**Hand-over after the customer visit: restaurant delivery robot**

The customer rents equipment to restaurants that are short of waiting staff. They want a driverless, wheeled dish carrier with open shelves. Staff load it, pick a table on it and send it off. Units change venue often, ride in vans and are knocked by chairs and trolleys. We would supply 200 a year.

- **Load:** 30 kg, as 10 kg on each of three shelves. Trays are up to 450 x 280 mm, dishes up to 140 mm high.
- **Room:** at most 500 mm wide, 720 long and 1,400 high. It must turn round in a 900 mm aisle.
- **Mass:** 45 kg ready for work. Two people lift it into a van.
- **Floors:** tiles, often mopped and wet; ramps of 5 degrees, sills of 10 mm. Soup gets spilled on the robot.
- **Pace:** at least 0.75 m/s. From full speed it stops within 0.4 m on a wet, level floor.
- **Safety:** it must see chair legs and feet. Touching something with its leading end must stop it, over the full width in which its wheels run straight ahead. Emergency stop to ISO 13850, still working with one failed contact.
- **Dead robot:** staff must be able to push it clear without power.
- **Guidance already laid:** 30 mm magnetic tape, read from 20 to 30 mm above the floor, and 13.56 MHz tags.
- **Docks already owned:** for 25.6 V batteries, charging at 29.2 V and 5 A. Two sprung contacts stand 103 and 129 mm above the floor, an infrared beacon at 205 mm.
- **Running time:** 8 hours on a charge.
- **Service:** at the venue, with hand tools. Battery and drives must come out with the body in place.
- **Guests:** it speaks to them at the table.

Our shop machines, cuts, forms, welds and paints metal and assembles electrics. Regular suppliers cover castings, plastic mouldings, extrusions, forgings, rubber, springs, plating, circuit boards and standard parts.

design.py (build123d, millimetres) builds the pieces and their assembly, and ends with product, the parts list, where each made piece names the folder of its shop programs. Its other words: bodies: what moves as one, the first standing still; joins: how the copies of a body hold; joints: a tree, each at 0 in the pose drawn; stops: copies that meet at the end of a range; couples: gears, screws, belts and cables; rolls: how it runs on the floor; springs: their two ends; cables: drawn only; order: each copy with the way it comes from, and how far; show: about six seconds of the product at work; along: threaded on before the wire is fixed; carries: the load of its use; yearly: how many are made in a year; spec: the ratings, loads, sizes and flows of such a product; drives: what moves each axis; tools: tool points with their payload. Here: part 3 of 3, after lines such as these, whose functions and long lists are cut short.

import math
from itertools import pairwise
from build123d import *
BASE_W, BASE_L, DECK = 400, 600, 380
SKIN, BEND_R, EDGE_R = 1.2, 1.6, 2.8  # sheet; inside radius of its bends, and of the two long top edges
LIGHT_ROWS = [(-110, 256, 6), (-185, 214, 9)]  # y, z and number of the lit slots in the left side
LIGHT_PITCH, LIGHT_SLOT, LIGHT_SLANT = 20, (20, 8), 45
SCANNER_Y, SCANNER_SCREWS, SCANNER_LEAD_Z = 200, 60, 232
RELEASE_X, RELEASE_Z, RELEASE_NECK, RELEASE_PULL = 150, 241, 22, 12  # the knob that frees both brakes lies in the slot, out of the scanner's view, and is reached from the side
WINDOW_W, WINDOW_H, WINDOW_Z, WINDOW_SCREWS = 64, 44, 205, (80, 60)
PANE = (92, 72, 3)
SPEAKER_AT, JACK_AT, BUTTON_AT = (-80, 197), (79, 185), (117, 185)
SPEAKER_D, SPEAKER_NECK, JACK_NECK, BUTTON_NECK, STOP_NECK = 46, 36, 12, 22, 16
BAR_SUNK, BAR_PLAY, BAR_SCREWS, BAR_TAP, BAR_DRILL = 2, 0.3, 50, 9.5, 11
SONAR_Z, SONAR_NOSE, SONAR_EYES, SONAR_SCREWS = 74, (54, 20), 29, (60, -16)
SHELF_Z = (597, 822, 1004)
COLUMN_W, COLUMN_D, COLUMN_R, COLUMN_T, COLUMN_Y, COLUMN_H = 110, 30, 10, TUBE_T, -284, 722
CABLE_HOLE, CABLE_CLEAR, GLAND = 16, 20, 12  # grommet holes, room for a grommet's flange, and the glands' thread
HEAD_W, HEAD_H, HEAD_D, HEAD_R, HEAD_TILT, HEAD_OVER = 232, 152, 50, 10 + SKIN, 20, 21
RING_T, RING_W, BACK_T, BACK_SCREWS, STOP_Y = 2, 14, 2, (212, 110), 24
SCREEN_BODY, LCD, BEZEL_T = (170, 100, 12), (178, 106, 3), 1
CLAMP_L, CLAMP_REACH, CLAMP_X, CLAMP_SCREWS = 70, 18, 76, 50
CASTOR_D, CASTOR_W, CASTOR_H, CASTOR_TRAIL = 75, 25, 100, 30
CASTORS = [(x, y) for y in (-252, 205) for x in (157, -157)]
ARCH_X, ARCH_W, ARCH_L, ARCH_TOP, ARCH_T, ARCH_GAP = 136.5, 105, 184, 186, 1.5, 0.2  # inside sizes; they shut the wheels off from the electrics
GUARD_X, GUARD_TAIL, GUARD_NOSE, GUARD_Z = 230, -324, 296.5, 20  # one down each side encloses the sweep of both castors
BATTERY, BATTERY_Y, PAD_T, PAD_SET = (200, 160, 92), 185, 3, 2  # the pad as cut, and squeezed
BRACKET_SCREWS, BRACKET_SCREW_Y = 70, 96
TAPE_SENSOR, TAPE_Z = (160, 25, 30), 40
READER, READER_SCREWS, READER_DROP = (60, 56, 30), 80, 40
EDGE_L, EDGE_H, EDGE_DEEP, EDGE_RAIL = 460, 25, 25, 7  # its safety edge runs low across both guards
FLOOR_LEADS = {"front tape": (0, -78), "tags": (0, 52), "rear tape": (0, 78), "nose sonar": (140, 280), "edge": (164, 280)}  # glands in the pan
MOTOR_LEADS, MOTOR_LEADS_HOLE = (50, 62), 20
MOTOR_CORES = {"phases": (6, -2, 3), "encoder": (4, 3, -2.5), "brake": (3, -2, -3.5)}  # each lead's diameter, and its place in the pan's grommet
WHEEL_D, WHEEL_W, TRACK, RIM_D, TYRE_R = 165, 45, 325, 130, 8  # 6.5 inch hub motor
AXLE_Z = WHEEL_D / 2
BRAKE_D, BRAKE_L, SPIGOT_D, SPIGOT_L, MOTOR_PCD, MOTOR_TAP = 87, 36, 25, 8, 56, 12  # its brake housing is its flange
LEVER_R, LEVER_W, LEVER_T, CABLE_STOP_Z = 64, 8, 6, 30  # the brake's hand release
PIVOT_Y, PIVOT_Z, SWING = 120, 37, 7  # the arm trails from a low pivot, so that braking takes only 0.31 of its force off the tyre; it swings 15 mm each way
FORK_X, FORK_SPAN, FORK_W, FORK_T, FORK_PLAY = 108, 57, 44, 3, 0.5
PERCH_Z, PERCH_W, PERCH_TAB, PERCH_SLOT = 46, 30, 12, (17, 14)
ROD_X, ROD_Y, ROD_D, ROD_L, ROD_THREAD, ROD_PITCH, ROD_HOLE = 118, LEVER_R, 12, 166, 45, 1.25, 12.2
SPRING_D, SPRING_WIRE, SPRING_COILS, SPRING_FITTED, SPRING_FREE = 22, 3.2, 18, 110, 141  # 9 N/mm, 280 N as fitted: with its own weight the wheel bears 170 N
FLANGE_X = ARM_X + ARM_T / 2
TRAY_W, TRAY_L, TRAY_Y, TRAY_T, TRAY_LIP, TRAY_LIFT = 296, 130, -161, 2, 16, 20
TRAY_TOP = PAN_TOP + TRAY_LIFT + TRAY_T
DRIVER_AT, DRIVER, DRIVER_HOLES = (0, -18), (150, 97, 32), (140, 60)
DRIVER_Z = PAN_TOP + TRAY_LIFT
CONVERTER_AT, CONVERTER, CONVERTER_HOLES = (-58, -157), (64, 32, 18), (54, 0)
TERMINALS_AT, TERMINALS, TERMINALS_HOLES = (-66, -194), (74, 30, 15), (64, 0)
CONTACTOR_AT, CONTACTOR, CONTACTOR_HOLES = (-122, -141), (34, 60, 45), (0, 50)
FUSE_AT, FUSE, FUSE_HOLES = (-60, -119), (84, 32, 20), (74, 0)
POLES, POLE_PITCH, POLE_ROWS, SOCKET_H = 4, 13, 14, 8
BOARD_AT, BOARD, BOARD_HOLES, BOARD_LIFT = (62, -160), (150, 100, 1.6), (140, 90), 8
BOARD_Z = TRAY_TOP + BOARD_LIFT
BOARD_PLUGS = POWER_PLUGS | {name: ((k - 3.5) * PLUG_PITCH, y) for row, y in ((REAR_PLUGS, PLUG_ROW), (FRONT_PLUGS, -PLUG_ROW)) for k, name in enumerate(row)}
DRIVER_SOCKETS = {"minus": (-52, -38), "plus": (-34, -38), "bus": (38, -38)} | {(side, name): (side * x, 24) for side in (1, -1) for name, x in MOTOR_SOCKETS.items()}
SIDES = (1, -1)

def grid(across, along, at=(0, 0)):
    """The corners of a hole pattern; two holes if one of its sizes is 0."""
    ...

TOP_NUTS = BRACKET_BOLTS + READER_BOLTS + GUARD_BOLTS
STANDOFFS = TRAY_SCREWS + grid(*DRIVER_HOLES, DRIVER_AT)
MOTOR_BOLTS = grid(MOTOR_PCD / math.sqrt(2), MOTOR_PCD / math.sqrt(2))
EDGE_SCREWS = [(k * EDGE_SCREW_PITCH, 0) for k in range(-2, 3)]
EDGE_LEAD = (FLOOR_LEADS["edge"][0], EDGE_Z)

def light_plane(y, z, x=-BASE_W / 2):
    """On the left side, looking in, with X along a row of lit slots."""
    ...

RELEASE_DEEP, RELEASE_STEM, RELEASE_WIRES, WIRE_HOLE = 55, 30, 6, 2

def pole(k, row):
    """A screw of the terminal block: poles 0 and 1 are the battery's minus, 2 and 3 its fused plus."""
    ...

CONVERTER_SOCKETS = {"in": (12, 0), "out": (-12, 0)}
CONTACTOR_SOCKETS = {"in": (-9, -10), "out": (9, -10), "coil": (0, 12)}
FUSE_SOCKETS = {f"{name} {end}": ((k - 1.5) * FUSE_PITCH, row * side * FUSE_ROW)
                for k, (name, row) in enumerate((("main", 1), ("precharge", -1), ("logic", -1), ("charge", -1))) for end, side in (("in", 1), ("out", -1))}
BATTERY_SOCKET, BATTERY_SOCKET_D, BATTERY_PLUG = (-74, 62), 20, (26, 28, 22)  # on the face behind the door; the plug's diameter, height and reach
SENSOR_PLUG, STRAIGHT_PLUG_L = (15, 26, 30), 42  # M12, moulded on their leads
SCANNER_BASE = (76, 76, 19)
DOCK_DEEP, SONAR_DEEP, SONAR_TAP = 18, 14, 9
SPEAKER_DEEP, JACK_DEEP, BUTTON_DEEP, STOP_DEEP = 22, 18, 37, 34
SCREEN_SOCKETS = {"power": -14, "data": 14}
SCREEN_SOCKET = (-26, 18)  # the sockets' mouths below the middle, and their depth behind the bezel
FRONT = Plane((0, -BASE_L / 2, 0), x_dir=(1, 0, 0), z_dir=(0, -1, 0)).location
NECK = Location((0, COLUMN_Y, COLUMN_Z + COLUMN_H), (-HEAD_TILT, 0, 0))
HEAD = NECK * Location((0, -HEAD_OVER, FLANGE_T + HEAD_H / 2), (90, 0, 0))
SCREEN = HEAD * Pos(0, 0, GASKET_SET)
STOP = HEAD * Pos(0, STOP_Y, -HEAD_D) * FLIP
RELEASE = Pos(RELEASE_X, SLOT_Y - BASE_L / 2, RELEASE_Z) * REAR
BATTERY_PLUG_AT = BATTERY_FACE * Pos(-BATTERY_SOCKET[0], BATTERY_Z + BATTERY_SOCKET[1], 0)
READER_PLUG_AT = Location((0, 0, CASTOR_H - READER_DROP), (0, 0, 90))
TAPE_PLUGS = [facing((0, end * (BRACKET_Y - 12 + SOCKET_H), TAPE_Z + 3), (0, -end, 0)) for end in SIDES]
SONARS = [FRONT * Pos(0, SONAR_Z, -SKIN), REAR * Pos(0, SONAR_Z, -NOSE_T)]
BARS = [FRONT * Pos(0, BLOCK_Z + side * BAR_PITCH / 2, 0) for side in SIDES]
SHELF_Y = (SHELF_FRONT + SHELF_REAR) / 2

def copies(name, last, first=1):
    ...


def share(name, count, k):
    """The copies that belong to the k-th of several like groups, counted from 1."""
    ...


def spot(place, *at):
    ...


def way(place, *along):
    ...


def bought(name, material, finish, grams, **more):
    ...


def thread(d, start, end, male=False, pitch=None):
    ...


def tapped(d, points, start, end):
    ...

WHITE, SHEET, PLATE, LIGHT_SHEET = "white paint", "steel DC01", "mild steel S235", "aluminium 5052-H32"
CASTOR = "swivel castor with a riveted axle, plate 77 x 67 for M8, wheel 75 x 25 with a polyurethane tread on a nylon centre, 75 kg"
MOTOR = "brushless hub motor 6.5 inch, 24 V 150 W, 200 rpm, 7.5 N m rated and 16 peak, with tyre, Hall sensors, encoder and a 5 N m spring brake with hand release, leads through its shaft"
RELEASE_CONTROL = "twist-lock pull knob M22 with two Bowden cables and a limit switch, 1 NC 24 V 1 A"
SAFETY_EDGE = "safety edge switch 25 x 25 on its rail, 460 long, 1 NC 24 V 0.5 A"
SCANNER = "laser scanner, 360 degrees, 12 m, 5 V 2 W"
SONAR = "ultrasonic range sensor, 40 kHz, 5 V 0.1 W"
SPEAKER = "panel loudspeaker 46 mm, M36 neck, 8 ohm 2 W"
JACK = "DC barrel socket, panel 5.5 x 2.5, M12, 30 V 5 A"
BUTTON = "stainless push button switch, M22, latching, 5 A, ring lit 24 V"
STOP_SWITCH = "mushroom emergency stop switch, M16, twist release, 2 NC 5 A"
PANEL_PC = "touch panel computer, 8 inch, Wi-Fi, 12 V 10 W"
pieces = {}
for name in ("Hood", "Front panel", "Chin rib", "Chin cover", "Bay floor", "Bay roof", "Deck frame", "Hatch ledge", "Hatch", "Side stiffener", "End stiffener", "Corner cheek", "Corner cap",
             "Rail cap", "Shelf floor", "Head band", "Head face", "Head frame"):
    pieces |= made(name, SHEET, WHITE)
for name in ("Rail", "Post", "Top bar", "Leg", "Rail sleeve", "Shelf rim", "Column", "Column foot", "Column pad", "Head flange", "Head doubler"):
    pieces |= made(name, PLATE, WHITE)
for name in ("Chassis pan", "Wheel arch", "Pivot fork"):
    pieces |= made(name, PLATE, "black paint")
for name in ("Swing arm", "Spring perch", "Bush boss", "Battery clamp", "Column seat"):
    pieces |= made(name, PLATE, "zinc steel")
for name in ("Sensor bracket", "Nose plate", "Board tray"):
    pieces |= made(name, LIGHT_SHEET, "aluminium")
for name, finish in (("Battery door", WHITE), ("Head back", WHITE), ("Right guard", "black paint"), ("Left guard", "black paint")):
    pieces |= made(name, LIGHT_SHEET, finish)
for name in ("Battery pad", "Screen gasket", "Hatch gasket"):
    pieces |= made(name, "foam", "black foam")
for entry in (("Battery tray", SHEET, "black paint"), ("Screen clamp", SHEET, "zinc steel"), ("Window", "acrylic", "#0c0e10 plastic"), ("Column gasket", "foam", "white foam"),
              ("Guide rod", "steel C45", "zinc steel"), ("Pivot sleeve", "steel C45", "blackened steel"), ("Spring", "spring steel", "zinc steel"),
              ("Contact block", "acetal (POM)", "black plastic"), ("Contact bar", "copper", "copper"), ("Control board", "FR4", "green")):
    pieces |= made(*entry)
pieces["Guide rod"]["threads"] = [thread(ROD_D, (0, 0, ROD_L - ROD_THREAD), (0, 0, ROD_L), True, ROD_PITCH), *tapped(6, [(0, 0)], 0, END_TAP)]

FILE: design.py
for standard, names in {
        "ISO7380 M3x6": ("Board screw", "Scanner screw", "Back screw"), "ISO7380 M3x8": ("Sonar screw",), "ISO7380 M3x10": ("Window screw",), "ISO7380 M3x16": ("Block screw",),
        "ISO7380 M4x6": ("Clamp screw", "Door screw"), "ISO7380 M4x10": ("Reader screw", "Head screw"),
        "ISO7380 M4x8": ("Guard screw", "Bracket screw", "Sensor screw", "Edge screw", "Unit screw", "Standoff screw", "Hatch screw"),
        "ISO7380 M5x8": ("Shell screw", "Seat screw", "Battery screw"), "ISO7380 M5x10": ("Nose screw",), "ISO7380 M5x16": ("Column screw",),
        "ISO7380 M6x16": ("Rod screw", "Motor screw"), "ISO7380 M8x12": ("Castor screw",), "ISO7380 M8x40": ("Rack bolt",),
        "ISO4762 M4x20": ("Contact screw",), "ISO4762 M8x80": ("Pivot screw",),
        "CLINCH M3": ("Back nut", "Block nut"), "CLINCH M4": ("Pan nut", "Tray nut", "Hatch nut", "Door nut", "Head nut"), "CLINCH M5": ("Shell nut", "Seat nut", "Nose nut", "Battery nut"),
        "STANDOFF M3x10": ("Board standoff",), "ISO4035 M12x1.25": ("Preload nut", "Rod nut"), "ISO7089 M12": ("Spring seat",), "ISO7089 M4": ("Contact washer",),
        "ISO7040 M6": ("Buffer nut",), "ISO7040 M8": ("Pivot nut",), "GLAND M12": ("Cable gland",)}.items():
    pieces |= {name: {"bought": standard} for name in names}
for name in ("Window screw", "Sonar screw", "Block screw", "Seat screw", "Hatch screw", "Door screw", "Head screw", "Back screw"):
    pieces[name]["finish"] = "stainless steel"
for name in ("Castor screw", "Rod screw", "Pivot screw", "Motor screw", "Guard screw", "Bracket screw", "Sensor screw", "Reader screw", "Nose screw", "Edge screw", "Shell screw"):
    pieces[name]["finish"] = "zinc steel"  # the floor is mopped
pieces |= {
    "Castor plate": bought(CASTOR, "zinc steel", "zinc steel", 153),
    "Castor fork": bought(CASTOR, "zinc steel", "zinc steel", 194),
    "Castor wheel": bought(CASTOR, "PA6", "#6f8298 plastic", 35),
    "Castor tyre": bought(CASTOR, "TPU", "#2b3138 plastic", 55),
    "Gland nut": bought("locknut M12 x 1.5 for a cable gland, nylon", "PA6", "black plastic", 0.8, threads=[thread(GLAND, (0, 0, 0), (0, 0, 5), False, 1.5)]),
    "Cable tie": bought("cable tie 4.8 x 200, nylon, 220 N", "PA6", "black plastic", 0.5, flexible=True),
    "Seat grommet": bought("nylon snap-in grommet, 16 mm hole, 3 mm panel", "PA6", "black plastic", 0.4, flexible=True),
    "Head grommet": bought("nylon snap-in grommet, 16 mm hole, 1.2 mm panel", "PA6", "black plastic", 0.4, flexible=True),
    "Rubber washer": bought("self-adhesive rubber washer 12.5 x 24 x 3, NBR", "rubber NBR", "black rubber", 1.2),
    "Buffer": bought("rubber buffer 20 x 15, one M6 stud", "rubber NR", "black rubber", 12, threads=[thread(6, (0, 0, 0), (0, 0, 12), True)]),
    "Bush": bought("flanged sintered bush 12 x 18 x 12, flange 24 x 3", "sintered bronze", "bronze", 15),
    "Pan grommet": bought("split rubber grommet for a 20 mm hole, 3 mm panel, three leads of 6, 4 and 3 mm", "rubber", "black rubber", 3, flexible=True),
    "Arch grommet": bought("rubber grommet for a 12 mm hole, 12 x 8, 1.5 mm panel", "rubber", "black rubber", 0.9, flexible=True),
    "Shell pin": bought("slotted spring pin ISO 8752 6 x 16", "spring steel", "zinc steel", 2.3),
    "Rod washer": bought("large or penny washer ISO7093 M12, 37 x 3, zinc steel", "mild steel", "zinc steel", 22.2),
    "Stop washer": bought("penny washer M6 x 25", "zinc steel", "zinc steel", 5.8),
    "Motor stator": bought(MOTOR, "electrical steel and copper", "steel", 1350),
    "Motor rotor": bought(MOTOR, "aluminium and magnets", "black paint", 1000),
    "Tyre": bought(MOTOR, "rubber", "black rubber", 400),
    "Motor brake": bought(MOTOR, "aluminium and steel", "aluminium", 800, threads=tapped(6, MOTOR_BOLTS, 0, MOTOR_TAP)),
    "Brake lever": bought(MOTOR, "zinc steel", "zinc steel", 60),
    "Cable stop": bought(MOTOR, "aluminium", "aluminium", 15),
    "Release control": bought(RELEASE_CONTROL, "zinc", "nickel", 80, threads=[thread(RELEASE_NECK, (0, 0, 0), (0, 0, -12), True, 1)]),
    "Release knob": bought(RELEASE_CONTROL, "PA6", "black plastic", 25),
    "Release nut": bought(RELEASE_CONTROL, "brass", "nickel", 5, threads=[thread(RELEASE_NECK, (0, 0, 0), (0, 0, 3), False, 1)]),
    "Edge rail": bought(SAFETY_EDGE, "aluminium", "aluminium", 122, threads=tapped(4, EDGE_SCREWS, 0, EDGE_RAIL)),
    "Safety edge": bought(SAFETY_EDGE, "rubber EPDM", "black rubber", 115),
    "Tape sensor": bought("magnetic guide tape sensor 160 mm, CAN, 24 V 1 W", "aluminium", "black paint", 150,
                          threads=[thread(12, (0, 0, 3), (0, -12, 3), True, 1), *[thread(4, (x, 0, 3), (x, 8, 3)) for x, _ in grid(BRACKET_SCREWS, 0)]]),
    "Tag reader": bought("RFID tag reader 13.56 MHz, CAN, 24 V 1 W", "ABS", "dark grey plastic", 100, threads=[thread(12, (0, 0, 0), (0, 0, SOCKET_H), True, 1)]),
    "Tape plug": bought("moulded cable plug M12 A, 4 pins, straight", "TPU", "black plastic", 14, threads=[thread(12, (0, 0, 0), (0, 0, SOCKET_H), False, 1)]),
    "Reader plug": bought("moulded cable plug M12 A, 4 pins, angled", "TPU", "black plastic", 14, threads=[thread(12, (0, 0, 0), (0, 0, SOCKET_H), False, 1)]),
    "Battery": bought("LiFePO4 battery pack 25.6 V 20 Ah, with handle, fuse, BMS protection, thermistor, coulomb counter on CAN and blocked charge port", "cells in a case", "#1f6fd0 plastic", 4000,
                      threads=[thread(BATTERY_SOCKET_D, *[(BATTERY_SOCKET[0], BATTERY[1] / 2 + out, BATTERY_SOCKET[1]) for out in (0, SOCKET_H)], True, 1.5)]),
    "Battery plug": bought("keyed battery plug M20, angled, 3 poles 30 A and 3 signal pins", "PA6 V0", "black plastic", 35, threads=[thread(BATTERY_SOCKET_D, (0, 0, 0), (0, 0, SOCKET_H), False, 1.5)]),
    "Motor driver": bought("brushless motor driver, two channels, 24 V 15 A and 30 A peak, CAN, enable and forward limit inputs, two brake outputs", "aluminium", "black paint", 430),
    "Converter": bought("DC-DC converter module 24 V to 12 V 3 A", "aluminium", "aluminium", 60),
    "Terminal block": bought("barrier terminal block, 4 poles, 45 A, with two links and a cover", "PA6 V0", "grey plastic", 50),
    "Contactor": bought("DC contactor 40 A, coil 24 V 2 W", "PA6-GF30 V0", "black plastic", 110),
    "Fuse block": bought("fuse holder, four separate ways, with mini blade fuses 32 V 20 A, 1 A, 5 A and 7.5 A", "PA6-GF30 V0", "red plastic", 65),
    "Scanner base": bought(SCANNER, "aluminium", "black paint", 150, threads=tapped(3, grid(SCANNER_SCREWS, SCANNER_SCREWS), 0, 7)),
    "Scanner dome": bought(SCANNER, "PC", "#1a1014 plastic", 40),
    "Short light bar": bought("LED light bar, green, self-adhesive, 126 mm, 24 V 1 W", "PC", "#35f08a plastic", 20),
    "Long light bar": bought("LED light bar, green, self-adhesive, 186 mm, 24 V 1.5 W", "PC", "#35f08a plastic", 30),
    "Dock sensor": bought("infrared docking and obstacle sensor, 5 V 0.3 W", "ABS", "black plastic", 60, threads=tapped(3, grid(*WINDOW_SCREWS), 0, -8)),
    "Sonar": bought(SONAR, "ABS", "black plastic", 22, threads=tapped(3, grid(SONAR_SCREWS[0], 0, (0, SONAR_SCREWS[1])), 0, -SONAR_TAP)),
    "Sonar transducer": bought(SONAR, "aluminium", "aluminium", 2),
    "Speaker body": bought(SPEAKER, "ABS", "#a9cdbd plastic", 35, threads=[thread(SPEAKER_NECK, (0, 0, 0), (0, 0, -12), True, 1.5)]),
    "Speaker cone": bought(SPEAKER, "PET", "#24332c plastic", 1),
    "Speaker nut": bought(SPEAKER, "PA6", "black plastic", 2, threads=[thread(SPEAKER_NECK, (0, 0, 0), (0, 0, 4), False, 1.5)]),
    "Charge socket": bought(JACK, "PA6-GF30", "black plastic", 3, threads=[thread(JACK_NECK, (0, 0, 0), (0, 0, -14), True, 1)]),
    "Socket nut": bought(JACK, "brass", "nickel", 2, threads=[thread(JACK_NECK, (0, 0, 0), (0, 0, 4), False, 1)]),
    "Power switch": bought(BUTTON, "stainless steel 304", "stainless steel", 29, threads=[thread(BUTTON_NECK, (0, 0, 0), (0, 0, -16), True, 1)]),
    "Power button": bought(BUTTON, "stainless steel 304", "#5b6470 paint", 5),
    "Switch nut": bought(BUTTON, "brass", "nickel", 5, threads=[thread(BUTTON_NECK, (0, 0, 0), (0, 0, 3), False, 1)]),
    "Ring terminal": bought("ring terminal M4, 2.5 mm2, insulated", "copper", "tin", 1),
    "Contact sleeve": bought("round spacer M4 x 12, bore 4.3, outside 6, brass", "brass", "brass", 1.4),
    "Screen case": bought(PANEL_PC, "aluminium", "aluminium", 340, threads=tapped(4, grid(2 * CLAMP_X, CLAMP_SCREWS), -SCREEN_BODY[2], 7 - SCREEN_BODY[2])),
    "Screen bezel": bought(PANEL_PC, "ABS", "#141414 plastic", 8),
    "Screen display": bought(PANEL_PC, "glass", "#45432f paint", 110),
    "Stop switch": bought(STOP_SWITCH, "PA6", "yellow plastic", 10, threads=[thread(STOP_NECK, (0, 0, -0.5), (0, 0, -9.5), True, 1)]),
    "Stop button": bought(STOP_SWITCH, "PA6", "red plastic", 6),
    "Stop nut": bought(STOP_SWITCH, "PA6", "grey plastic", 1.5, threads=[thread(STOP_NECK, (0, 0, 0), (0, 0, 4), False, 1)]),
}
for name, finish in (("Castor nut", "black paint"), ("Rack nut", WHITE)):
    pieces[name] = bought("hexagon weld nut DIN 929 M8", PLATE, finish, 6, threads=tapped(8, [(0, 0)], -0.9, 6.5))
for name, length, grams in (("Tray standoff", TRAY_LIFT, 7), ("Reader standoff", READER_DROP, 14)):
    pieces[name] = bought(f"hexagon standoff M4 x {length}, male and female", "brass", "brass", grams, threads=[thread(4, (0, 0, 0), (0, 0, -8), True), *tapped(4, [(0, 0)], length, length - 10)])


def put(names, start=None, travel=60, **more):
    return {"put": [names] if isinstance(names, str) else names, **({"from": list(start), "travel": travel} if start else {}), **more}


def group(name, *steps):
    return {"group": name, "steps": list(steps)}


def joined(names, to, how):
    return [[name, to, how] for name in ([names] if isinstance(names, str) else names)]


ABOVE, BELOW, AHEAD, BEHIND, RIGHT, LEFT = (0, 0, 1), (0, 0, -1), (0, -1, 0), (0, 1, 0), (1, 0, 0), (-1, 0, 0)
OUT_OF_SHELL = [[0, 70, 0], [0, 0, -320]]  # back from the front panel, past the chin, and out through the open bottom
FACE_OUT, FACE_IN, HEAD_UP, HEAD_DOWN = way(HEAD, 0, 0, 1), way(HEAD, 0, 0, -1), way(HEAD, 0, 1, 0), way(HEAD, 0, -1, 0)

# Seams are MIG stitches, TIG on the head, the shelves and the wheel arches; deck frame, hatch ledge, stiffeners, head doubler and battery tray are spot welded, the weld nuts projection welded.
# The laps round the hatch and under the battery tray are welded through seam sealer, which keeps spills out of them; the battery's ramp and the chin cover are welded all round.
# The rack is welded in a jig that has the deck's holes. The rails' sleeves, the seam round the column's foot and all outside seams are dressed flush. Threads are plugged for coating.
pan_nuts = len(TOP_NUTS + STANDOFFS)
joins = [
    *joined(copies("Castor nut", 16) + copies("Wheel arch", 2) + copies("Pivot fork", 2) + ["Battery tray-1"], "Chassis pan-1", "weld"),
    *joined(copies("Pan nut", pan_nuts) + copies("Nose nut", 4) + copies("Shell pin", 2), "Chassis pan-1", "press"), *joined(copies("Pan grommet", 2), "Chassis pan-1", "snap"),
    ["Battery pad-1", "Battery tray-1", "glue"], *joined(copies("Battery nut", 2), "Battery tray-1", "press"),
    *joined(copies("Tray nut", 8) + copies("Board standoff", 4), "Board tray-1", "press"),
    *joined(["Front panel-1", "Bay floor-1", "Bay roof-1", "Deck frame-1"], "Hood-1", "weld"), ["Bay floor-1", "Bay roof-1", "weld"],
    *joined(["Deck frame-1", *copies("Chin rib", 2), "Chin cover-1"], "Front panel-1", "weld"), *joined(copies("Chin rib", 2), "Chin cover-1", "weld"),
    *joined([*copies("Rack nut", 4), "Hatch ledge-1"], "Deck frame-1", "weld"), *joined(copies("Seat nut", 2), "Column seat-1", "press"),
    *joined(copies("Hatch nut", 4), "Hatch ledge-1", "press"), ["Hatch gasket-1", "Hatch ledge-1", "glue"], *joined(copies("Side stiffener", 2) + copies("End stiffener", 2), "Hatch-1", "weld"),
    *joined(copies("Shell nut", 6), "Hood-1", "press"), *joined(copies("Shell nut", 8, 7) + copies("Block nut", 4), "Front panel-1", "press"), *joined(copies("Door nut", 4), "Bay floor-1", "press"),
    *joined(["Short light bar-1", "Long light bar-1"], "Hood-1", "glue"),
    *[[f"Shelf floor-{k}", f"Shelf rim-{k}", "weld"] for k in (1, 2, 3)],  # all round, from below
    *joined(["Column foot-1", "Head flange-1"], "Column-1", "weld"), *joined(copies("Shelf rim", 3), "Column-1", "weld"),
    ["Column pad-1", "Column foot-1", "weld"], ["Column gasket-1", "Hood-1", "glue"],
    *joined(["Head face-1", "Head frame-1", "Head doubler-1"], "Head band-1", "weld"), *joined(copies("Head nut", 4), "Head doubler-1", "press"), *joined(copies("Back nut", 4), "Head frame-1", "press"),
    ["Screen gasket-1", "Head face-1", "glue"], *joined(["Screen bezel-1", "Screen display-1"], "Screen case-1", "glue"), ["Speaker cone-1", "Speaker body-1", "glue"],
    ["Seat grommet-1", "Column seat-1", "snap"], ["Head grommet-1", "Head band-1", "snap"],
]
bodies, joints, stops, couples, springs, drives, drive_steps, frame_groups = {"body": []}, [], [], [], [], [], [], []
LEVER_TURN = math.degrees(1 / LEVER_R)  # for each millimetre of the cable
for k, (side, hand) in enumerate(zip(SIDES, ("right", "left")), 1):
    out, inward, centre = (side, 0, 0), (-side, 0, 0), [side * TRACK / 2, 0, AXLE_Z]
    one = {name: f"{name}-{k}" for name in pieces}
    bushes, wheel = share("Bush", 2, k), [one["Motor rotor"], one["Tyre"]]
    motor = [one[name] for name in ("Motor stator", "Motor brake", "Cable stop")]
    bodies[f"{hand} arm"] = [one["Swing arm"], one["Spring perch"], one["Bush boss"], *bushes, *motor, *share("Motor screw", 4, k)]
    bodies[f"{hand} wheel"], bodies[f"{hand} lever"] = wheel, [one["Brake lever"]]
    joints += [
        {"name": f"{hand} suspension", "type": "hinge", "on": "body", "moves": f"{hand} arm", "at": [side * FORK_X, PIVOT_Y, PIVOT_Z], "axis": LEFT, "range": [-SWING, SWING]},
        {"name": f"{hand} wheel", "type": "hinge", "on": f"{hand} arm", "moves": f"{hand} wheel", "at": centre, "axis": RIGHT},
        {"name": f"{hand} brake release", "type": "hinge", "on": f"{hand} arm", "moves": f"{hand} lever", "at": [side * ROD_X, 0, AXLE_Z], "axis": LEFT, "range": [0, RELEASE_PULL * LEVER_TURN]}]
    stops += [{"joint": f"{hand} suspension", "at": SWING, "between": [one["Swing arm"], one["Buffer"]]},
              {"joint": f"{hand} suspension", "at": -SWING, "between": [one["Spring perch"], one["Rubber washer"]]}]
    couples.append({"follows": f"{hand} brake release", "drive": "release knob", "ratio": LEVER_TURN, "cable": True})
    drives.append({"joint": f"{hand} wheel", "by": [one["Motor stator"], one["Motor rotor"]], "rated": 7.5, "peak": 16, "speed": 600, "brake": True})  # direct drive, at half the motor's speed
    springs.append({"copy": one["Spring"], "from": [f"{hand} arm", [side * ROD_X, ROD_Y, PERCH_Z]], "to": ["body", [side * ROD_X, ROD_Y, PERCH_Z + SPRING_FITTED]]})
    joins += [*joined([one["Bush boss"], one["Spring perch"]], one["Swing arm"], "weld"), *joined(bushes, one["Bush boss"], "press"),
              [one["Rubber washer"], one["Stop washer"], "glue"], [one["Arch grommet"], one["Wheel arch"], "snap"]]
    drive_steps += [
        put(one["Arch grommet"], ABOVE, 10), put(one["Buffer"], BELOW, 110), put(one["Buffer nut"], ABOVE, 15),
        group(f"{hand} strut", put(one["Guide rod"]), put(one["Preload nut"], ABOVE, 40), put(f"Preload nut-{k + 2}", ABOVE, 35), put(one["Rod nut"], ABOVE, 20),
              put(one["Rod washer"], ABOVE, 15), put(one["Spring seat"], BELOW, 135), put(one["Spring"], BELOW, 135)),
        put(f"@{hand} strut", BELOW, 180), put(f"Rod nut-{k + 2}", ABOVE, 15),
        group(f"{hand} drive", put(one["Swing arm"]), put(one["Spring perch"], out, 15), put(one["Bush boss"], out, 25), put(bushes[0], out, 15), put(bushes[1], inward, 15), put(one["Pivot sleeve"], out, 60),
              put([*motor, *wheel, one["Brake lever"]], out, 45), put(share("Motor screw", 4, k), inward, 20)),
        put(f"@{hand} drive", BELOW, 170), put(one["Pivot screw"], out, 85), put(one["Pivot nut"], inward, 20),
        group(f"{hand} droop stop", put(one["Stop washer"]), put(one["Rubber washer"], ABOVE, 10)), put(f"@{hand} droop stop", BELOW, 60), put(one["Rod screw"], BELOW, 60),
        put(f"{hand.capitalize()} guard-1", BELOW, 110), put(share("Guard screw", 4, k), BELOW, 100)]
    cheeks = share("Corner cheek", 2, k)
    joins += [*joined([one["Post"], one["Leg"], one["Rail cap"], *share("Rail sleeve", 2, k)], one["Rail"], "weld"), [one["Leg"], one["Top bar"], "weld"],
              *joined([*cheeks, one["Corner cap"]], one["Post"], "weld"), *joined([*cheeks, one["Corner cap"]], one["Top bar"], "weld"), *joined(cheeks, one["Corner cap"], "weld"),
              *joined(copies("Shelf rim", 3), one["Post"], "weld"), *joined(copies("Shelf rim", 3), one["Leg"], "weld")]
    frame_groups.append(group(
        f"{hand} frame", put(one["Rail"]), put(share("Rail sleeve", 2, k), BELOW, 35), put(one["Rail cap"], BEHIND, 10), put(one["Post"], ABOVE, 40), put(one["Leg"], ABOVE, 40),
        put(one["Top bar"], ABOVE, 40), put(cheeks, ABOVE, 40), put(one["Corner cap"], ABOVE, 40)))

for k, (x, y) in enumerate(CASTORS, 1):
    bodies[f"castor fork {k}"], bodies[f"castor wheel {k}"] = [f"Castor fork-{k}"], [f"Castor wheel-{k}", f"Castor tyre-{k}"]
    joints += [{"name": f"castor swivel {k}", "type": "hinge", "on": "body", "moves": f"castor fork {k}", "at": [x, y, CASTOR_H], "axis": ABOVE},
               {"name": f"castor roll {k}", "type": "hinge", "on": f"castor fork {k}", "moves": f"castor wheel {k}", "at": [x, y - CASTOR_TRAIL, CASTOR_D / 2], "axis": RIGHT}]
bodies |= {"power button": ["Power button-1"], "stop button": ["Stop button-1"], "release knob": ["Release knob-1"]}
joints += [{"name": "power button", "type": "slide", "on": "body", "moves": "power button", "at": spot(FRONT, *BUTTON_AT, 0), "axis": BEHIND, "range": [0, 2.5]},
           {"name": "release knob", "type": "slide", "on": "body", "moves": "release knob", "at": spot(RELEASE, 0, 0, 0), "axis": BEHIND, "range": [0, RELEASE_PULL],
            "holds_by": ["Release control-1", "Release knob-1"]},  # a twist locks it out
           {"name": "stop button", "type": "slide", "on": "body", "moves": "stop button", "at": spot(STOP, 0, 0, 5), "axis": FACE_OUT, "range": [0, 4]}]  # it latches, and a twist frees it

# The chassis is built upside down on the bench, and stands on its own wheels before the body is lowered on to its two pins.
order = [
    put("Chassis pan-1"), put(copies("Pivot fork", 2), BELOW, 20), put(["Battery tray-1", *copies("Wheel arch", 2), *copies("Castor nut", 16)], ABOVE, 30),
    put(copies("Pan nut", len(TOP_NUTS)) + copies("Nose nut", 4), ABOVE, 20), put(copies("Pan nut", pan_nuts, len(TOP_NUTS) + 1), BELOW, 20), put(copies("Battery nut", 2), AHEAD, 10),
    put(copies("Shell pin", 2) + copies("Pan grommet", 2) + copies("Cable gland", len(FLOOR_LEADS)), ABOVE, 20), put(copies("Gland nut", len(FLOOR_LEADS)), BELOW, 20),
    *drive_steps,
    *[put([f"Castor {part}-{k}" for part in ("plate", "fork", "wheel", "tyre")], BELOW, 20) for k in range(1, 5)],
    *[put([name for k in range(first, 9, 2) for name in share("Castor screw", 2, k)], path=[[0, 0, -15], [aside, 0, 0], [0, 0, -100]]) for first, aside in ((1, -4), (2, 4))],  # past the axle's heads
    *[step for k, (outer, inner) in enumerate(((BEHIND, AHEAD), (AHEAD, BEHIND)), 1) for step in (
        group(f"tape unit {k}", put(f"Sensor bracket-{k}"), put(f"Tape sensor-{k}", outer, 20), put(share("Sensor screw", 2, k), inner, 15), put(f"Tape plug-{k}", inner, 15)),
        put(f"@tape unit {k}", BELOW, 110))],
    put(copies("Bracket screw", 4), BELOW, 15), put(copies("Reader standoff", 2), BELOW, 15),
    group("reader", put("Tag reader-1"), put("Reader plug-1", ABOVE, 15)), put("@reader", BELOW, 90), put(copies("Reader screw", 2), BELOW, 15),
    group("nose", put("Nose plate-1"), put(["Edge rail-1", "Safety edge-1"], BEHIND, 10), put(copies("Edge screw", len(EDGE_SCREWS)), AHEAD, 15),
          put(["Sonar-2", *share("Sonar transducer", 2, 2)], AHEAD, 40), put(share("Sonar screw", 2, 2), BEHIND, 30)),
    put("@nose", BELOW, 100), put(copies("Nose screw", 4), BELOW, 100),
    put("Battery pad-1", BEHIND, 20), put(copies("Tray standoff", 8), ABOVE, 15),
    group("board tray",
          put("Board tray-1"), put(copies("Tray nut", 8) + copies("Board standoff", 4), BELOW, 15),
          put(["Converter-1", "Terminal block-1", "Contactor-1", "Fuse block-1", "Control board-1"], ABOVE, 30), put(copies("Unit screw", 8) + copies("Board screw", 4), ABOVE, 60)),
    put("@board tray", ABOVE, 150), put("Motor driver-1", ABOVE, 100), put(copies("Standoff screw", 8), ABOVE, 80),
    group("body",
          put("Hood-1"), put(copies("Shell nut", 6), ABOVE, 10),
          group("deck frame", put("Deck frame-1"), put([*copies("Rack nut", 4), "Hatch ledge-1"], BELOW, 10), put(copies("Hatch nut", 4), BELOW, 10)), put("@deck frame", AHEAD, 520),
          put("Bay roof-1", BEHIND, 300), group("bay floor", put("Bay floor-1"), put(copies("Door nut", 4), AHEAD, 10)), put("@bay floor", BEHIND, 300),
          group("front panel", put("Front panel-1"), put(copies("Shell nut", 8, 7), ABOVE, 10), put(copies("Chin rib", 2) + copies("Block nut", 4), BEHIND, 30), put("Chin cover-1", BEHIND, 45)),
          put("@front panel", AHEAD, 60),
          put(["Scanner base-1", "Scanner dome-1"], BEHIND, 160), put(copies("Scanner screw", 4), BELOW, 130), put("Cable gland-6", AHEAD, 15), put("Gland nut-6", BEHIND, 15),
          put(["Release control-1", "Release knob-1"], path=[[0, 60, 0], [80, 0, 0]]), put("Release nut-1", AHEAD, 60), put("Hatch gasket-1", ABOVE, 10),
          put(["Short light bar-1", "Long light bar-1"], RIGHT, 40),
          group("column seat", put("Column seat-1"), put(copies("Seat nut", 2), BELOW, 10), put("Seat grommet-1", ABOVE, 10)), put("@column seat", path=[[0, 0, -20], *OUT_OF_SHELL]), put(copies("Seat screw", 2), ABOVE, 15),
          group("rack", frame_groups[1], put("@left frame"),
                *[step for k in (1, 2, 3) for step in (group(f"shelf {k}", put(f"Shelf rim-{k}"), put(f"Shelf floor-{k}", BELOW, 10)), put(f"@shelf {k}", RIGHT, 20))],
                frame_groups[0], put("@right frame", RIGHT, 20),
                group("column", put("Column-1"), put("Column foot-1", BELOW, 15), put("Column pad-1", BELOW, 10), put("Head flange-1", HEAD_UP, 15)), put("@column", AHEAD, 20)),
          put("Column gasket-1", ABOVE, 10), put("@rack", ABOVE, 20), put(copies("Rack bolt", 4), ABOVE, 41), put(copies("Column screw", 4), path=[[0, 0, -20], *OUT_OF_SHELL]),
          put(["Sonar-1", *copies("Sonar transducer", 2)], path=[[0, 10, 0], [0, 0, 70], *OUT_OF_SHELL]),  # down into the chin
          put("Window-1", path=OUT_OF_SHELL), put("Dock sensor-1", path=OUT_OF_SHELL), put(copies("Window screw", 4) + copies("Sonar screw", 2), AHEAD, 15),
          put(["Speaker body-1", "Speaker cone-1"], AHEAD, 30), put("Charge socket-1", AHEAD, 25), put(["Power switch-1", "Power button-1"], AHEAD, 45),
          put(["Speaker nut-1", "Socket nut-1", "Switch nut-1"], path=OUT_OF_SHELL),
          group("charging contacts", put("Contact block-1"), put(copies("Contact bar", 2), AHEAD, 10), put(copies("Contact sleeve", 4), BEHIND, 15),
                put(copies("Ring terminal", 2), BEHIND, 10), put(copies("Contact washer", 4), BEHIND, 10), put(copies("Contact screw", 4), BEHIND, 25)),
          put("@charging contacts", AHEAD, 15), put(copies("Block screw", 4), AHEAD, 25),
          group("head",
                put("Head band-1"), group("head doubler", put("Head doubler-1"), put(copies("Head nut", 4), HEAD_UP, 10)), put("@head doubler", FACE_OUT, 45), put("Head face-1", FACE_OUT, 10),
                group("head frame", put("Head frame-1"), put(copies("Back nut", 4), FACE_OUT, 10)), put("@head frame", FACE_IN, 10), put("Head grommet-1", HEAD_UP, 10),
                put("Screen gasket-1", FACE_OUT, 10), put(["Screen case-1", "Screen bezel-1", "Screen display-1"], FACE_OUT, 30),
                put(copies("Screen clamp", 2), FACE_IN, 55), put(copies("Clamp screw", 4), FACE_IN, 45)),
          put("@head", HEAD_UP, 20), put(copies("Head screw", 4), HEAD_DOWN, 15), put("Cable tie-1", in_place="tied"),
          group("head back", put("Head back-1"), put(["Stop switch-1", "Stop button-1"], FACE_IN, 40), put("Stop nut-1", FACE_OUT, 40)),
          put("@head back", FACE_IN, 40), put(copies("Back screw", 4), FACE_IN, 10)),
    put("@body", ABOVE, 240), put(copies("Shell screw", 8), BELOW, 15),
    put("Battery-1", BEHIND, 200), put("Battery clamp-1", BEHIND, 40), put(copies("Battery screw", 2), BEHIND, 40), put("Battery plug-1", BEHIND, 40),
    group("hatch", put("Hatch-1"), put(copies("Side stiffener", 2) + copies("End stiffener", 2), BELOW, 10)), put("@hatch", path=[[0, 0, 20], [0, 560, 0]]), put(copies("Hatch screw", 4), ABOVE, 15),
    put("Battery door-1", BEHIND, 10), put(copies("Door screw", 4), BEHIND, 15),
]


def lead(d, colour, *corners, rides=(), ends="body", radius=None):
    """A cable in straight runs between these corners, bent at four diameters. Its first corners ride on these bodies."""
    points, on = [Vector(p) for p in corners], [*rides, *["body"] * len(corners)]
    runs = [(b - a).normalized() for a, b in pairwise(points)]
    through = [[on[0], list(points[0]), list(runs[0])]]
    for body, at, (before, after) in zip(on[1:], points[1:], pairwise(runs)):
        tangent = (radius or 4 * d) * math.tan(math.radians(before.get_angle(after)) / 2)
        through += [[body, list(at - before * tangent), list(before)], [body, list(at + after * tangent), list(after)]][:2 if tangent > 0.01 else 1]
    return {"d": d, "finish": f"{colour} rubber", "through": [*through, [ends, list(points[-1]), list(runs[-1])]]}


def rise(end, z):
    """From a socket straight up to this height."""
    return end, (*end[:2], z)


def fall(end, z):
    return rise(end, z)[::-1]


def socket(at, size, where, core=0, base=TRAY_TOP):
    return at[0] + where[0] + core, at[1] + where[1], base + size[2] + SOCKET_H


def terminal(k, row):
    return socket(TERMINALS_AT, TERMINALS, pole(k, row))


def plug(name, x=0, y=0):
    return BOARD_AT[0] + BOARD_PLUGS[name][0] + x, BOARD_AT[1] + BOARD_PLUGS[name][1] + y, BOARD_Z + BOARD[2]


def supply(pin):
    return plug("supply", y=(3 - pin) * 3.96)  # JST VH


def panel(pin):
    return plug("panel", 2.75 if pin <= 4 else -2.75, (1.5 - (pin - 1) % 4) * 4.2)  # Mini-Fit


def from_floor(name, z):
    """Up through a gland of the pan."""
    return (*FLOOR_LEADS[name], CASTOR_H - 12), (*FLOOR_LEADS[name], z)


def from_battery(k):
    """The k-th lead of the battery's plug: out into the bay beside the pack, where the plug can be laid aside, and on over the wheel arch."""
    d, high, reach = BATTERY_PLUG
    x, y, z = spot(BATTERY_PLUG_AT, reach, 5 * (1.5 - k), high - d / 2 + 1)
    lane = -140 - 7 * k
    return (x, y, z), (lane, y, z), (lane, 130, LOOM_Z)


def to_knob(side, *start):
    """A release cable, from this height on its lever up through the arch and round to the knob: the right one in a loop, the left one across the bay."""
    x, lever = RELEASE_X + side * RELEASE_WIRES / 2, (side * ROD_X, -LEVER_R)
    top, beyond = RELEASE_Z + 2 * BOWDEN_R + 2, -LEVER_R - 2 * BOWDEN_R - 2
    loop = [((ROD_X + x) / 2, beyond, top), (x, beyond, RELEASE_Z)] if side > 0 else [(x, -110, RELEASE_Z)]
    return *[(*lever, z) for z in (*start, ARCH_TOP, top)], *loop


def from_motor(side, name, y, up, turn, sag):
    """Out of the spigot's end, this far from its middle, and in a slack loop up to the pan's grommet."""
    _, x, along = MOTOR_CORES[name]
    grommet = side * (MOTOR_LEADS[0] + x), MOTOR_LEADS[1] + along
    return (side * (FLANGE_X - SPIGOT_L), y, AXLE_Z + up), (side * turn, y, AXLE_Z + up), (*grommet, sag), (*grommet, CASTOR_H)


def into_panel(at, deep, x=0, z=0):
    """The last straight run, into the back of a fitting of the front panel."""
    return [spot(FRONT, at[0] + x, at[1] + z, -depth) for depth in (deep + 18, deep)]


def up_the_column(x, y):
    return (x, COLUMN_Y + y, DECK - 50), spot(NECK, x, y, 0), spot(NECK, x, y, 20)


def light_end(row, end, core, beyond=0):
    y, z, slots = LIGHT_ROWS[row]
    return spot(light_plane(y, z, SKIN - BASE_W / 2).location, end * (slots * LIGHT_PITCH / 2 + 3 + beyond), core, 3.5)


CORES = (("red", -1.25), ("black", 1.25))  # the two wires of a small plug
LOOM_Z, BOWDEN_R, LUG_Z = 200, 50, STOP_DEEP - 3 - HEAD_D
driver = {name: socket(DRIVER_AT, DRIVER, at, base=DRIVER_Z) for name, at in DRIVER_SOCKETS.items()}
converter = {name: socket(CONVERTER_AT, CONVERTER, at) for name, at in CONVERTER_SOCKETS.items()}
contactor = {name: socket(CONTACTOR_AT, CONTACTOR, at) for name, at in CONTACTOR_SOCKETS.items()}
fuse = {name: socket(FUSE_AT, FUSE, at) for name, at in FUSE_SOCKETS.items()}

# Rails:
#   battery    25.6 V, 20 A   pack, with its own fuse > plug behind the door, which isolates it > 20 A fuse > poles 2 and 3; minus on poles 0 and 1; 4 mm2
#   motors     25.6 V, 20 A   pole 2 > contactor > motor driver (each phase 9 A rated and 19 A peak; two brakes, 0.4 A each); 4 mm2
#   precharge  25.6 V, 0.6 A  board, through 47 ohm > 1 mm2 > 1 A fuse > 4 mm2 > the contactor's output; the board senses the motor rail on the same lead
#   logic      25.6 V, 5 A    pole 3 > 5 A fuse > board > power switch > board (2 A fuse), converter and the switch's lamp; 1 mm2
#   12 V       3 A            converter > panel computer in the head
#   5 V        1 A            control board > scanner, both sonars, dock sensor, speech amplifier; 3.3 V for the controller
#   charge     29.2 V, 5 A    contact bars or charge socket > a diode each on the board, so that neither is live from the other > 7.5 A fuse > the pack's blocked charge port; 1 mm2
# Each motor has three cables to its channel of the driver: phases, brake, and encoder with Hall sensors. Driver, the pack's gauge, tape sensors and tag reader
# hang on the board's CAN bus; scanner, sonars, dock sensor and panel computer on its serial ports and inputs; the light bars on a switched output.
# The stop has two channels. One contact of the button feeds the contactor's coil and the precharge. The other, with the release knob's contact in series,
# feeds the driver's enable. Either alone stops the motors and closes the brakes; the board senses both, and the motor rail for a welded contactor.
# The safety edge feeds the driver's forward limit input: pressed, the driver brakes with the motors, at 5 N m each, and refuses to go ahead, but reverse stays live,
# and the controller backs off by 100 mm. If a wheel still turns ahead, it drops the contactor. Scanner and sonar slow the robot to 0.15 m/s from 500 mm before
# anything that they see; from that speed it stops laden on the level in 12 mm (15 wet), with the edge's switching travel, inside the edge's 18. On ramps they slow it to 0.07 m/s.
# The brakes hold 121 N at the floor, 1.7 times what the laden robot pulls down 5 degrees, and as much as the empty robot takes without pitching; braking, the tyres hold 170 N dry and 92 N wet.
# The knob frees the brakes without power.
# Every lead of the body but the head's 12 V one, which ends on the converter, ends in a plug of its own kind on the board, straight under the hatch. There is no fan.
cables = [
    lead(3, "green", *from_battery(0), (-140, -75, LOOM_Z), (-20, -92, LOOM_Z), *fall(plug("battery"), LOOM_Z)),
    lead(2.2, "red", *from_battery(1), (-147, -98, LOOM_Z), *fall(fuse["charge out"], LOOM_Z)),
    lead(4, "red", *from_battery(2), (-154, fuse["main in"][1] - 4, LOOM_Z), *fall(fuse["main in"], LOOM_Z)),
    lead(4, "black", *from_battery(3), (-161, terminal(0, 1)[1], LOOM_Z), *fall(terminal(0, 1), LOOM_Z)),
    lead(4, "red", *rise(fuse["main out"], 190), (-60, -152, 190), *fall(terminal(2, 1), 190)),
    lead(4, "red", *rise(terminal(2, -1), 226), *fall(contactor["in"], 226)),
    lead(4, "red", *rise(socket(CONTACTOR_AT, CONTACTOR, CONTACTOR_SOCKETS["out"], -2.5), 218), *fall(driver["plus"], 218)),
    lead(4, "red", *rise(socket(CONTACTOR_AT, CONTACTOR, CONTACTOR_SOCKETS["out"], 2.5), 198), *fall(fuse["precharge in"], 198)),
    lead(4, "black", *rise(terminal(0, -1), 208), (-100, -150, 208), (-92, -100, 208), *fall(driver["minus"], 208)),
    lead(2.2, "red", *rise(terminal(3, 1), 178), *fall(fuse["logic in"], 178)),
    *[lead(2.2, colour, *rise(supply(pin), z), *fall(end, z)) for pin, (colour, end, z) in enumerate((
        ("red", fuse["logic out"], 183), ("black", terminal(1, 1), 184), ("orange", socket(CONVERTER_AT, CONVERTER, CONVERTER_SOCKETS["in"], 2), 166),
        ("violet", fuse["precharge out"], 192), ("red", fuse["charge in"], 172)), 1)],
    lead(2.2, "black", *rise(terminal(1, -1), 166), *fall(socket(CONVERTER_AT, CONVERTER, CONVERTER_SOCKETS["in"], -2), 166)),
    *[lead(2.2, colour, *rise(panel(pin), z), (panel(pin)[0], -222, z), (BUTTON_AT[0] + x, -222, z), *into_panel(BUTTON_AT, BUTTON_DEEP, x, up))  # the switch's two, and its lamp's
      for pin, colour, z, x, up in ((3, "red", 198, 5.5, 0), (4, "orange", 192, -5.5, 0), (7, "black", 204, 0, 5.5), (8, "orange", 186, 0, -5.5))],
    *[lead(2.2, colour, *rise(panel(pin), z), (JACK_AT[0] - 8, -240, z), *into_panel(JACK_AT, JACK_DEEP, z=up)) for pin, colour, z, up in ((1, "red", 178, 0), (2, "black", 172, -3))],
    *[lead(2.2, colour, spot(bar, 16 - BAR_SCREWS / 2, 0, -2.5), spot(bar, x, 0, -2.5), (x, -270, z), (x, -270, high), (x - 48, -205, high), *fall(panel(pin), high))
      for pin, colour, bar, x, z, high in ((5, "red", BARS[0], 6, 135, 166), (6, "black", BARS[1], 14, 112, 160))],
    *[lead(MOTOR_CORES[name][0], colour, *loop, (*loop[-1][:2], z), *fall(driver[side, name], z), rides=[f"{hand} arm"] * 2)
      for side, hand in zip(SIDES, ("right", "left"))
      for name, colour, z, *start in (("phases", "black", 200, 0, -8, 62, 44), ("encoder", "grey", 192, 6, -3, 70, 58), ("brake", "red", 184, -6, -2, 56, 68))
      for loop in [from_motor(side, name, *start)]],
    *[cable for side, hand in zip(SIDES, ("right", "left")) for cable in (
        lead(1.5, "grey", *to_knob(side, AXLE_Z + LEVER_W / 2, AXLE_Z + CABLE_STOP_Z), spot(RELEASE, -side * RELEASE_WIRES / 2, 0, -RELEASE_STEM),
             rides=[f"{hand} lever", f"{hand} arm"], ends="release knob", radius=BOWDEN_R),
        lead(5, "black", *to_knob(side, AXLE_Z + CABLE_STOP_Z), spot(RELEASE, -side * RELEASE_WIRES / 2, 0, -RELEASE_DEEP), rides=[f"{hand} arm"], radius=BOWDEN_R))],  # wire and sheath
    lead(3, "yellow", *rise(plug("release"), RELEASE_Z - 16), (RELEASE_X, -130, RELEASE_Z - 16), *[spot(RELEASE, 0, -6, -RELEASE_DEEP - out) for out in (30, 0)]),
    *[lead(1.6, colour, *rise(plug("contactor", core), 230 + core), *fall(socket(CONTACTOR_AT, CONTACTOR, CONTACTOR_SOCKETS["coil"], -core), 230 + core)) for colour, core in CORES],
    lead(4, "green", *rise(plug("driver"), 184), *fall(driver["bus"], 184)),
    lead(4, "grey", spot(TAPE_PLUGS[1], 0, 0, STRAIGHT_PLUG_L), (*FLOOR_LEADS["front tape"], TAPE_Z + 3), *from_floor("front tape", 176), *fall(plug("front tape"), 176)),
    lead(4, "grey", spot(READER_PLUG_AT, SENSOR_PLUG[2], 0, SENSOR_PLUG[1] - SENSOR_PLUG[0] / 2 + 1), (*FLOOR_LEADS["tags"], CASTOR_H - 20), (*FLOOR_LEADS["tags"], 193), (0, -20, 193), *fall(plug("tags"), 193)),
    lead(4, "grey", spot(TAPE_PLUGS[0], 0, 0, STRAIGHT_PLUG_L), (*FLOOR_LEADS["rear tape"], TAPE_Z + 3), *from_floor("rear tape", LOOM_Z), (0, -10, LOOM_Z), *fall(plug("rear tape"), LOOM_Z)),
    lead(3, "grey", *[spot(SONARS[1], 0, 0, -SONAR_DEEP - out) for out in (4, 20)], (90, 262, SONAR_Z), (*FLOOR_LEADS["nose sonar"], SONAR_Z), (*FLOOR_LEADS["nose sonar"], LOOM_Z),
         (140, -70, LOOM_Z), *fall(plug("nose sonar"), LOOM_Z)),
    lead(3, "yellow", (EDGE_LEAD[0], BASE_L / 2, EDGE_LEAD[1]), (*FLOOR_LEADS["edge"], EDGE_LEAD[1]), (*FLOOR_LEADS["edge"], LOOM_Z), (164, -70, LOOM_Z), *fall(plug("edge"), LOOM_Z)),
    lead(4, "black", *rise(plug("scanner"), 242), (55, -130, 242), (0, -70, 242), (0, -20, SCANNER_LEAD_Z + 4), (0, 60, SCANNER_LEAD_Z + 4), (0, 110, SCANNER_LEAD_Z),
         (0, SCANNER_Y - SCANNER_BASE[1] / 2 - SOCKET_H, SCANNER_LEAD_Z)),
    *[cable for colour, core in CORES for cable in (
        lead(1.6, colour, *rise(plug("lights", core), 258 + core), (-60, -255, 258 + core), (-160, -272, 300 + core), light_end(1, 1, core, 30), light_end(1, 1, core)),
        lead(1.6, colour, light_end(1, -1, core), light_end(1, -1, core, 18), light_end(0, -1, core, 25), light_end(0, -1, core)),
        lead(1.6, colour, *rise(plug("speaker", core), 234 + core), (-50, -245, 234 + core), *into_panel(SPEAKER_AT, SPEAKER_DEEP, x=core)))],
    lead(3, "grey", *rise(plug("dock"), 216), *into_panel((0, WINDOW_Z), SKIN + PANE[2] + DOCK_DEEP + 6)),
    lead(3, "grey", *rise(plug("sonar"), 160), (86, -245, 160), (45, -274, 160), (45, -274, SONAR_Z), *into_panel((0, SONAR_Z), SKIN + SONAR_DEEP + 4)),
    *[lead(4, colour, *rise(start, z), (start[0] * 0.6, -272, z), *up_the_column(x, -1.5), *[spot(SCREEN, SCREEN_SOCKETS[name], SCREEN_SOCKET[0] - drop, -SCREEN_SOCKET[1]) for drop in (12, 0)])
      for colour, start, z, x, name in (("black", converter["out"], 245, -2.5, "power"), ("blue", plug("screen"), 245, 2.5, "data"))],
    *[lead(1.6, "yellow", *rise(plug("stop", x / 2, y / 2), 262 + core), (60 + core, -262, 262 + core), *up_the_column(core, 2.5),
           spot(HEAD, 2 * core, -4, LUG_Z), *[spot(HEAD, out * x, STOP_Y + y - drop, LUG_Z) for out, drop in ([(4, 14), (4, 0), (1.4, 0)] if y > 0 else [(1, 0.25)])])
      for core, x, y in ((-2.7, -3, 3), (-0.9, -3, -3), (0.9, 3, -3), (2.7, 3, 3))],
]

swivels = [f"castor swivel {k}" for k in range(1, 5)]
product = {
    "name": "Restaurant delivery robot",
    "yearly": 200,
    "pieces": pieces,
    "bodies": bodies,
    "joins": joins,
    "joints": joints,
    "stops": stops,
    "couples": couples,
    "springs": springs,
    "drives": drives,
    "tools": [{"on": f"Shelf floor-{k}", "at": [0, SHELF_Y, z + SKIN], "payload_kg": 10} for k, z in enumerate(SHELF_Z, 1)],
    "carries": [{"on": [name], "newtons": 100} for name in copies("Shelf floor", 3)],
    "rolls": {"along": BEHIND, "wheels": [["right wheel", "Tyre-1"], ["left wheel", "Tyre-2"], *[[f"castor roll {k}", f"Castor tyre-{k}"] for k in range(1, 5)]]},
    "cables": cables,
    "order": order,
    "show": [
        {"move": {"power button": 2.5}, "seconds": 0.2},
        {"move": {"power button": 0}, "seconds": 0.2},
        {"light": True, "seconds": 0.3},
        {"move": {"roll": 700}, "seconds": 2},
        {"move": {"right suspension": SWING, "left suspension": SWING}, "seconds": 0.4},
        {"move": {"right suspension": 0, "left suspension": 0}, "seconds": 0.4},
        {"move": dict.fromkeys(swivels, 180), "seconds": 0.8},
        {"move": {"roll": 0}, "seconds": 2},
        {"move": {"release knob": RELEASE_PULL}, "seconds": 0.3},
        {"move": {"release knob": 0}, "seconds": 0.3}],
    "spec": {"size": [2 * GUARD_X, 651, 1257], "grams": 45000,
             "volts": 25.6, "run_hours": 8},
}
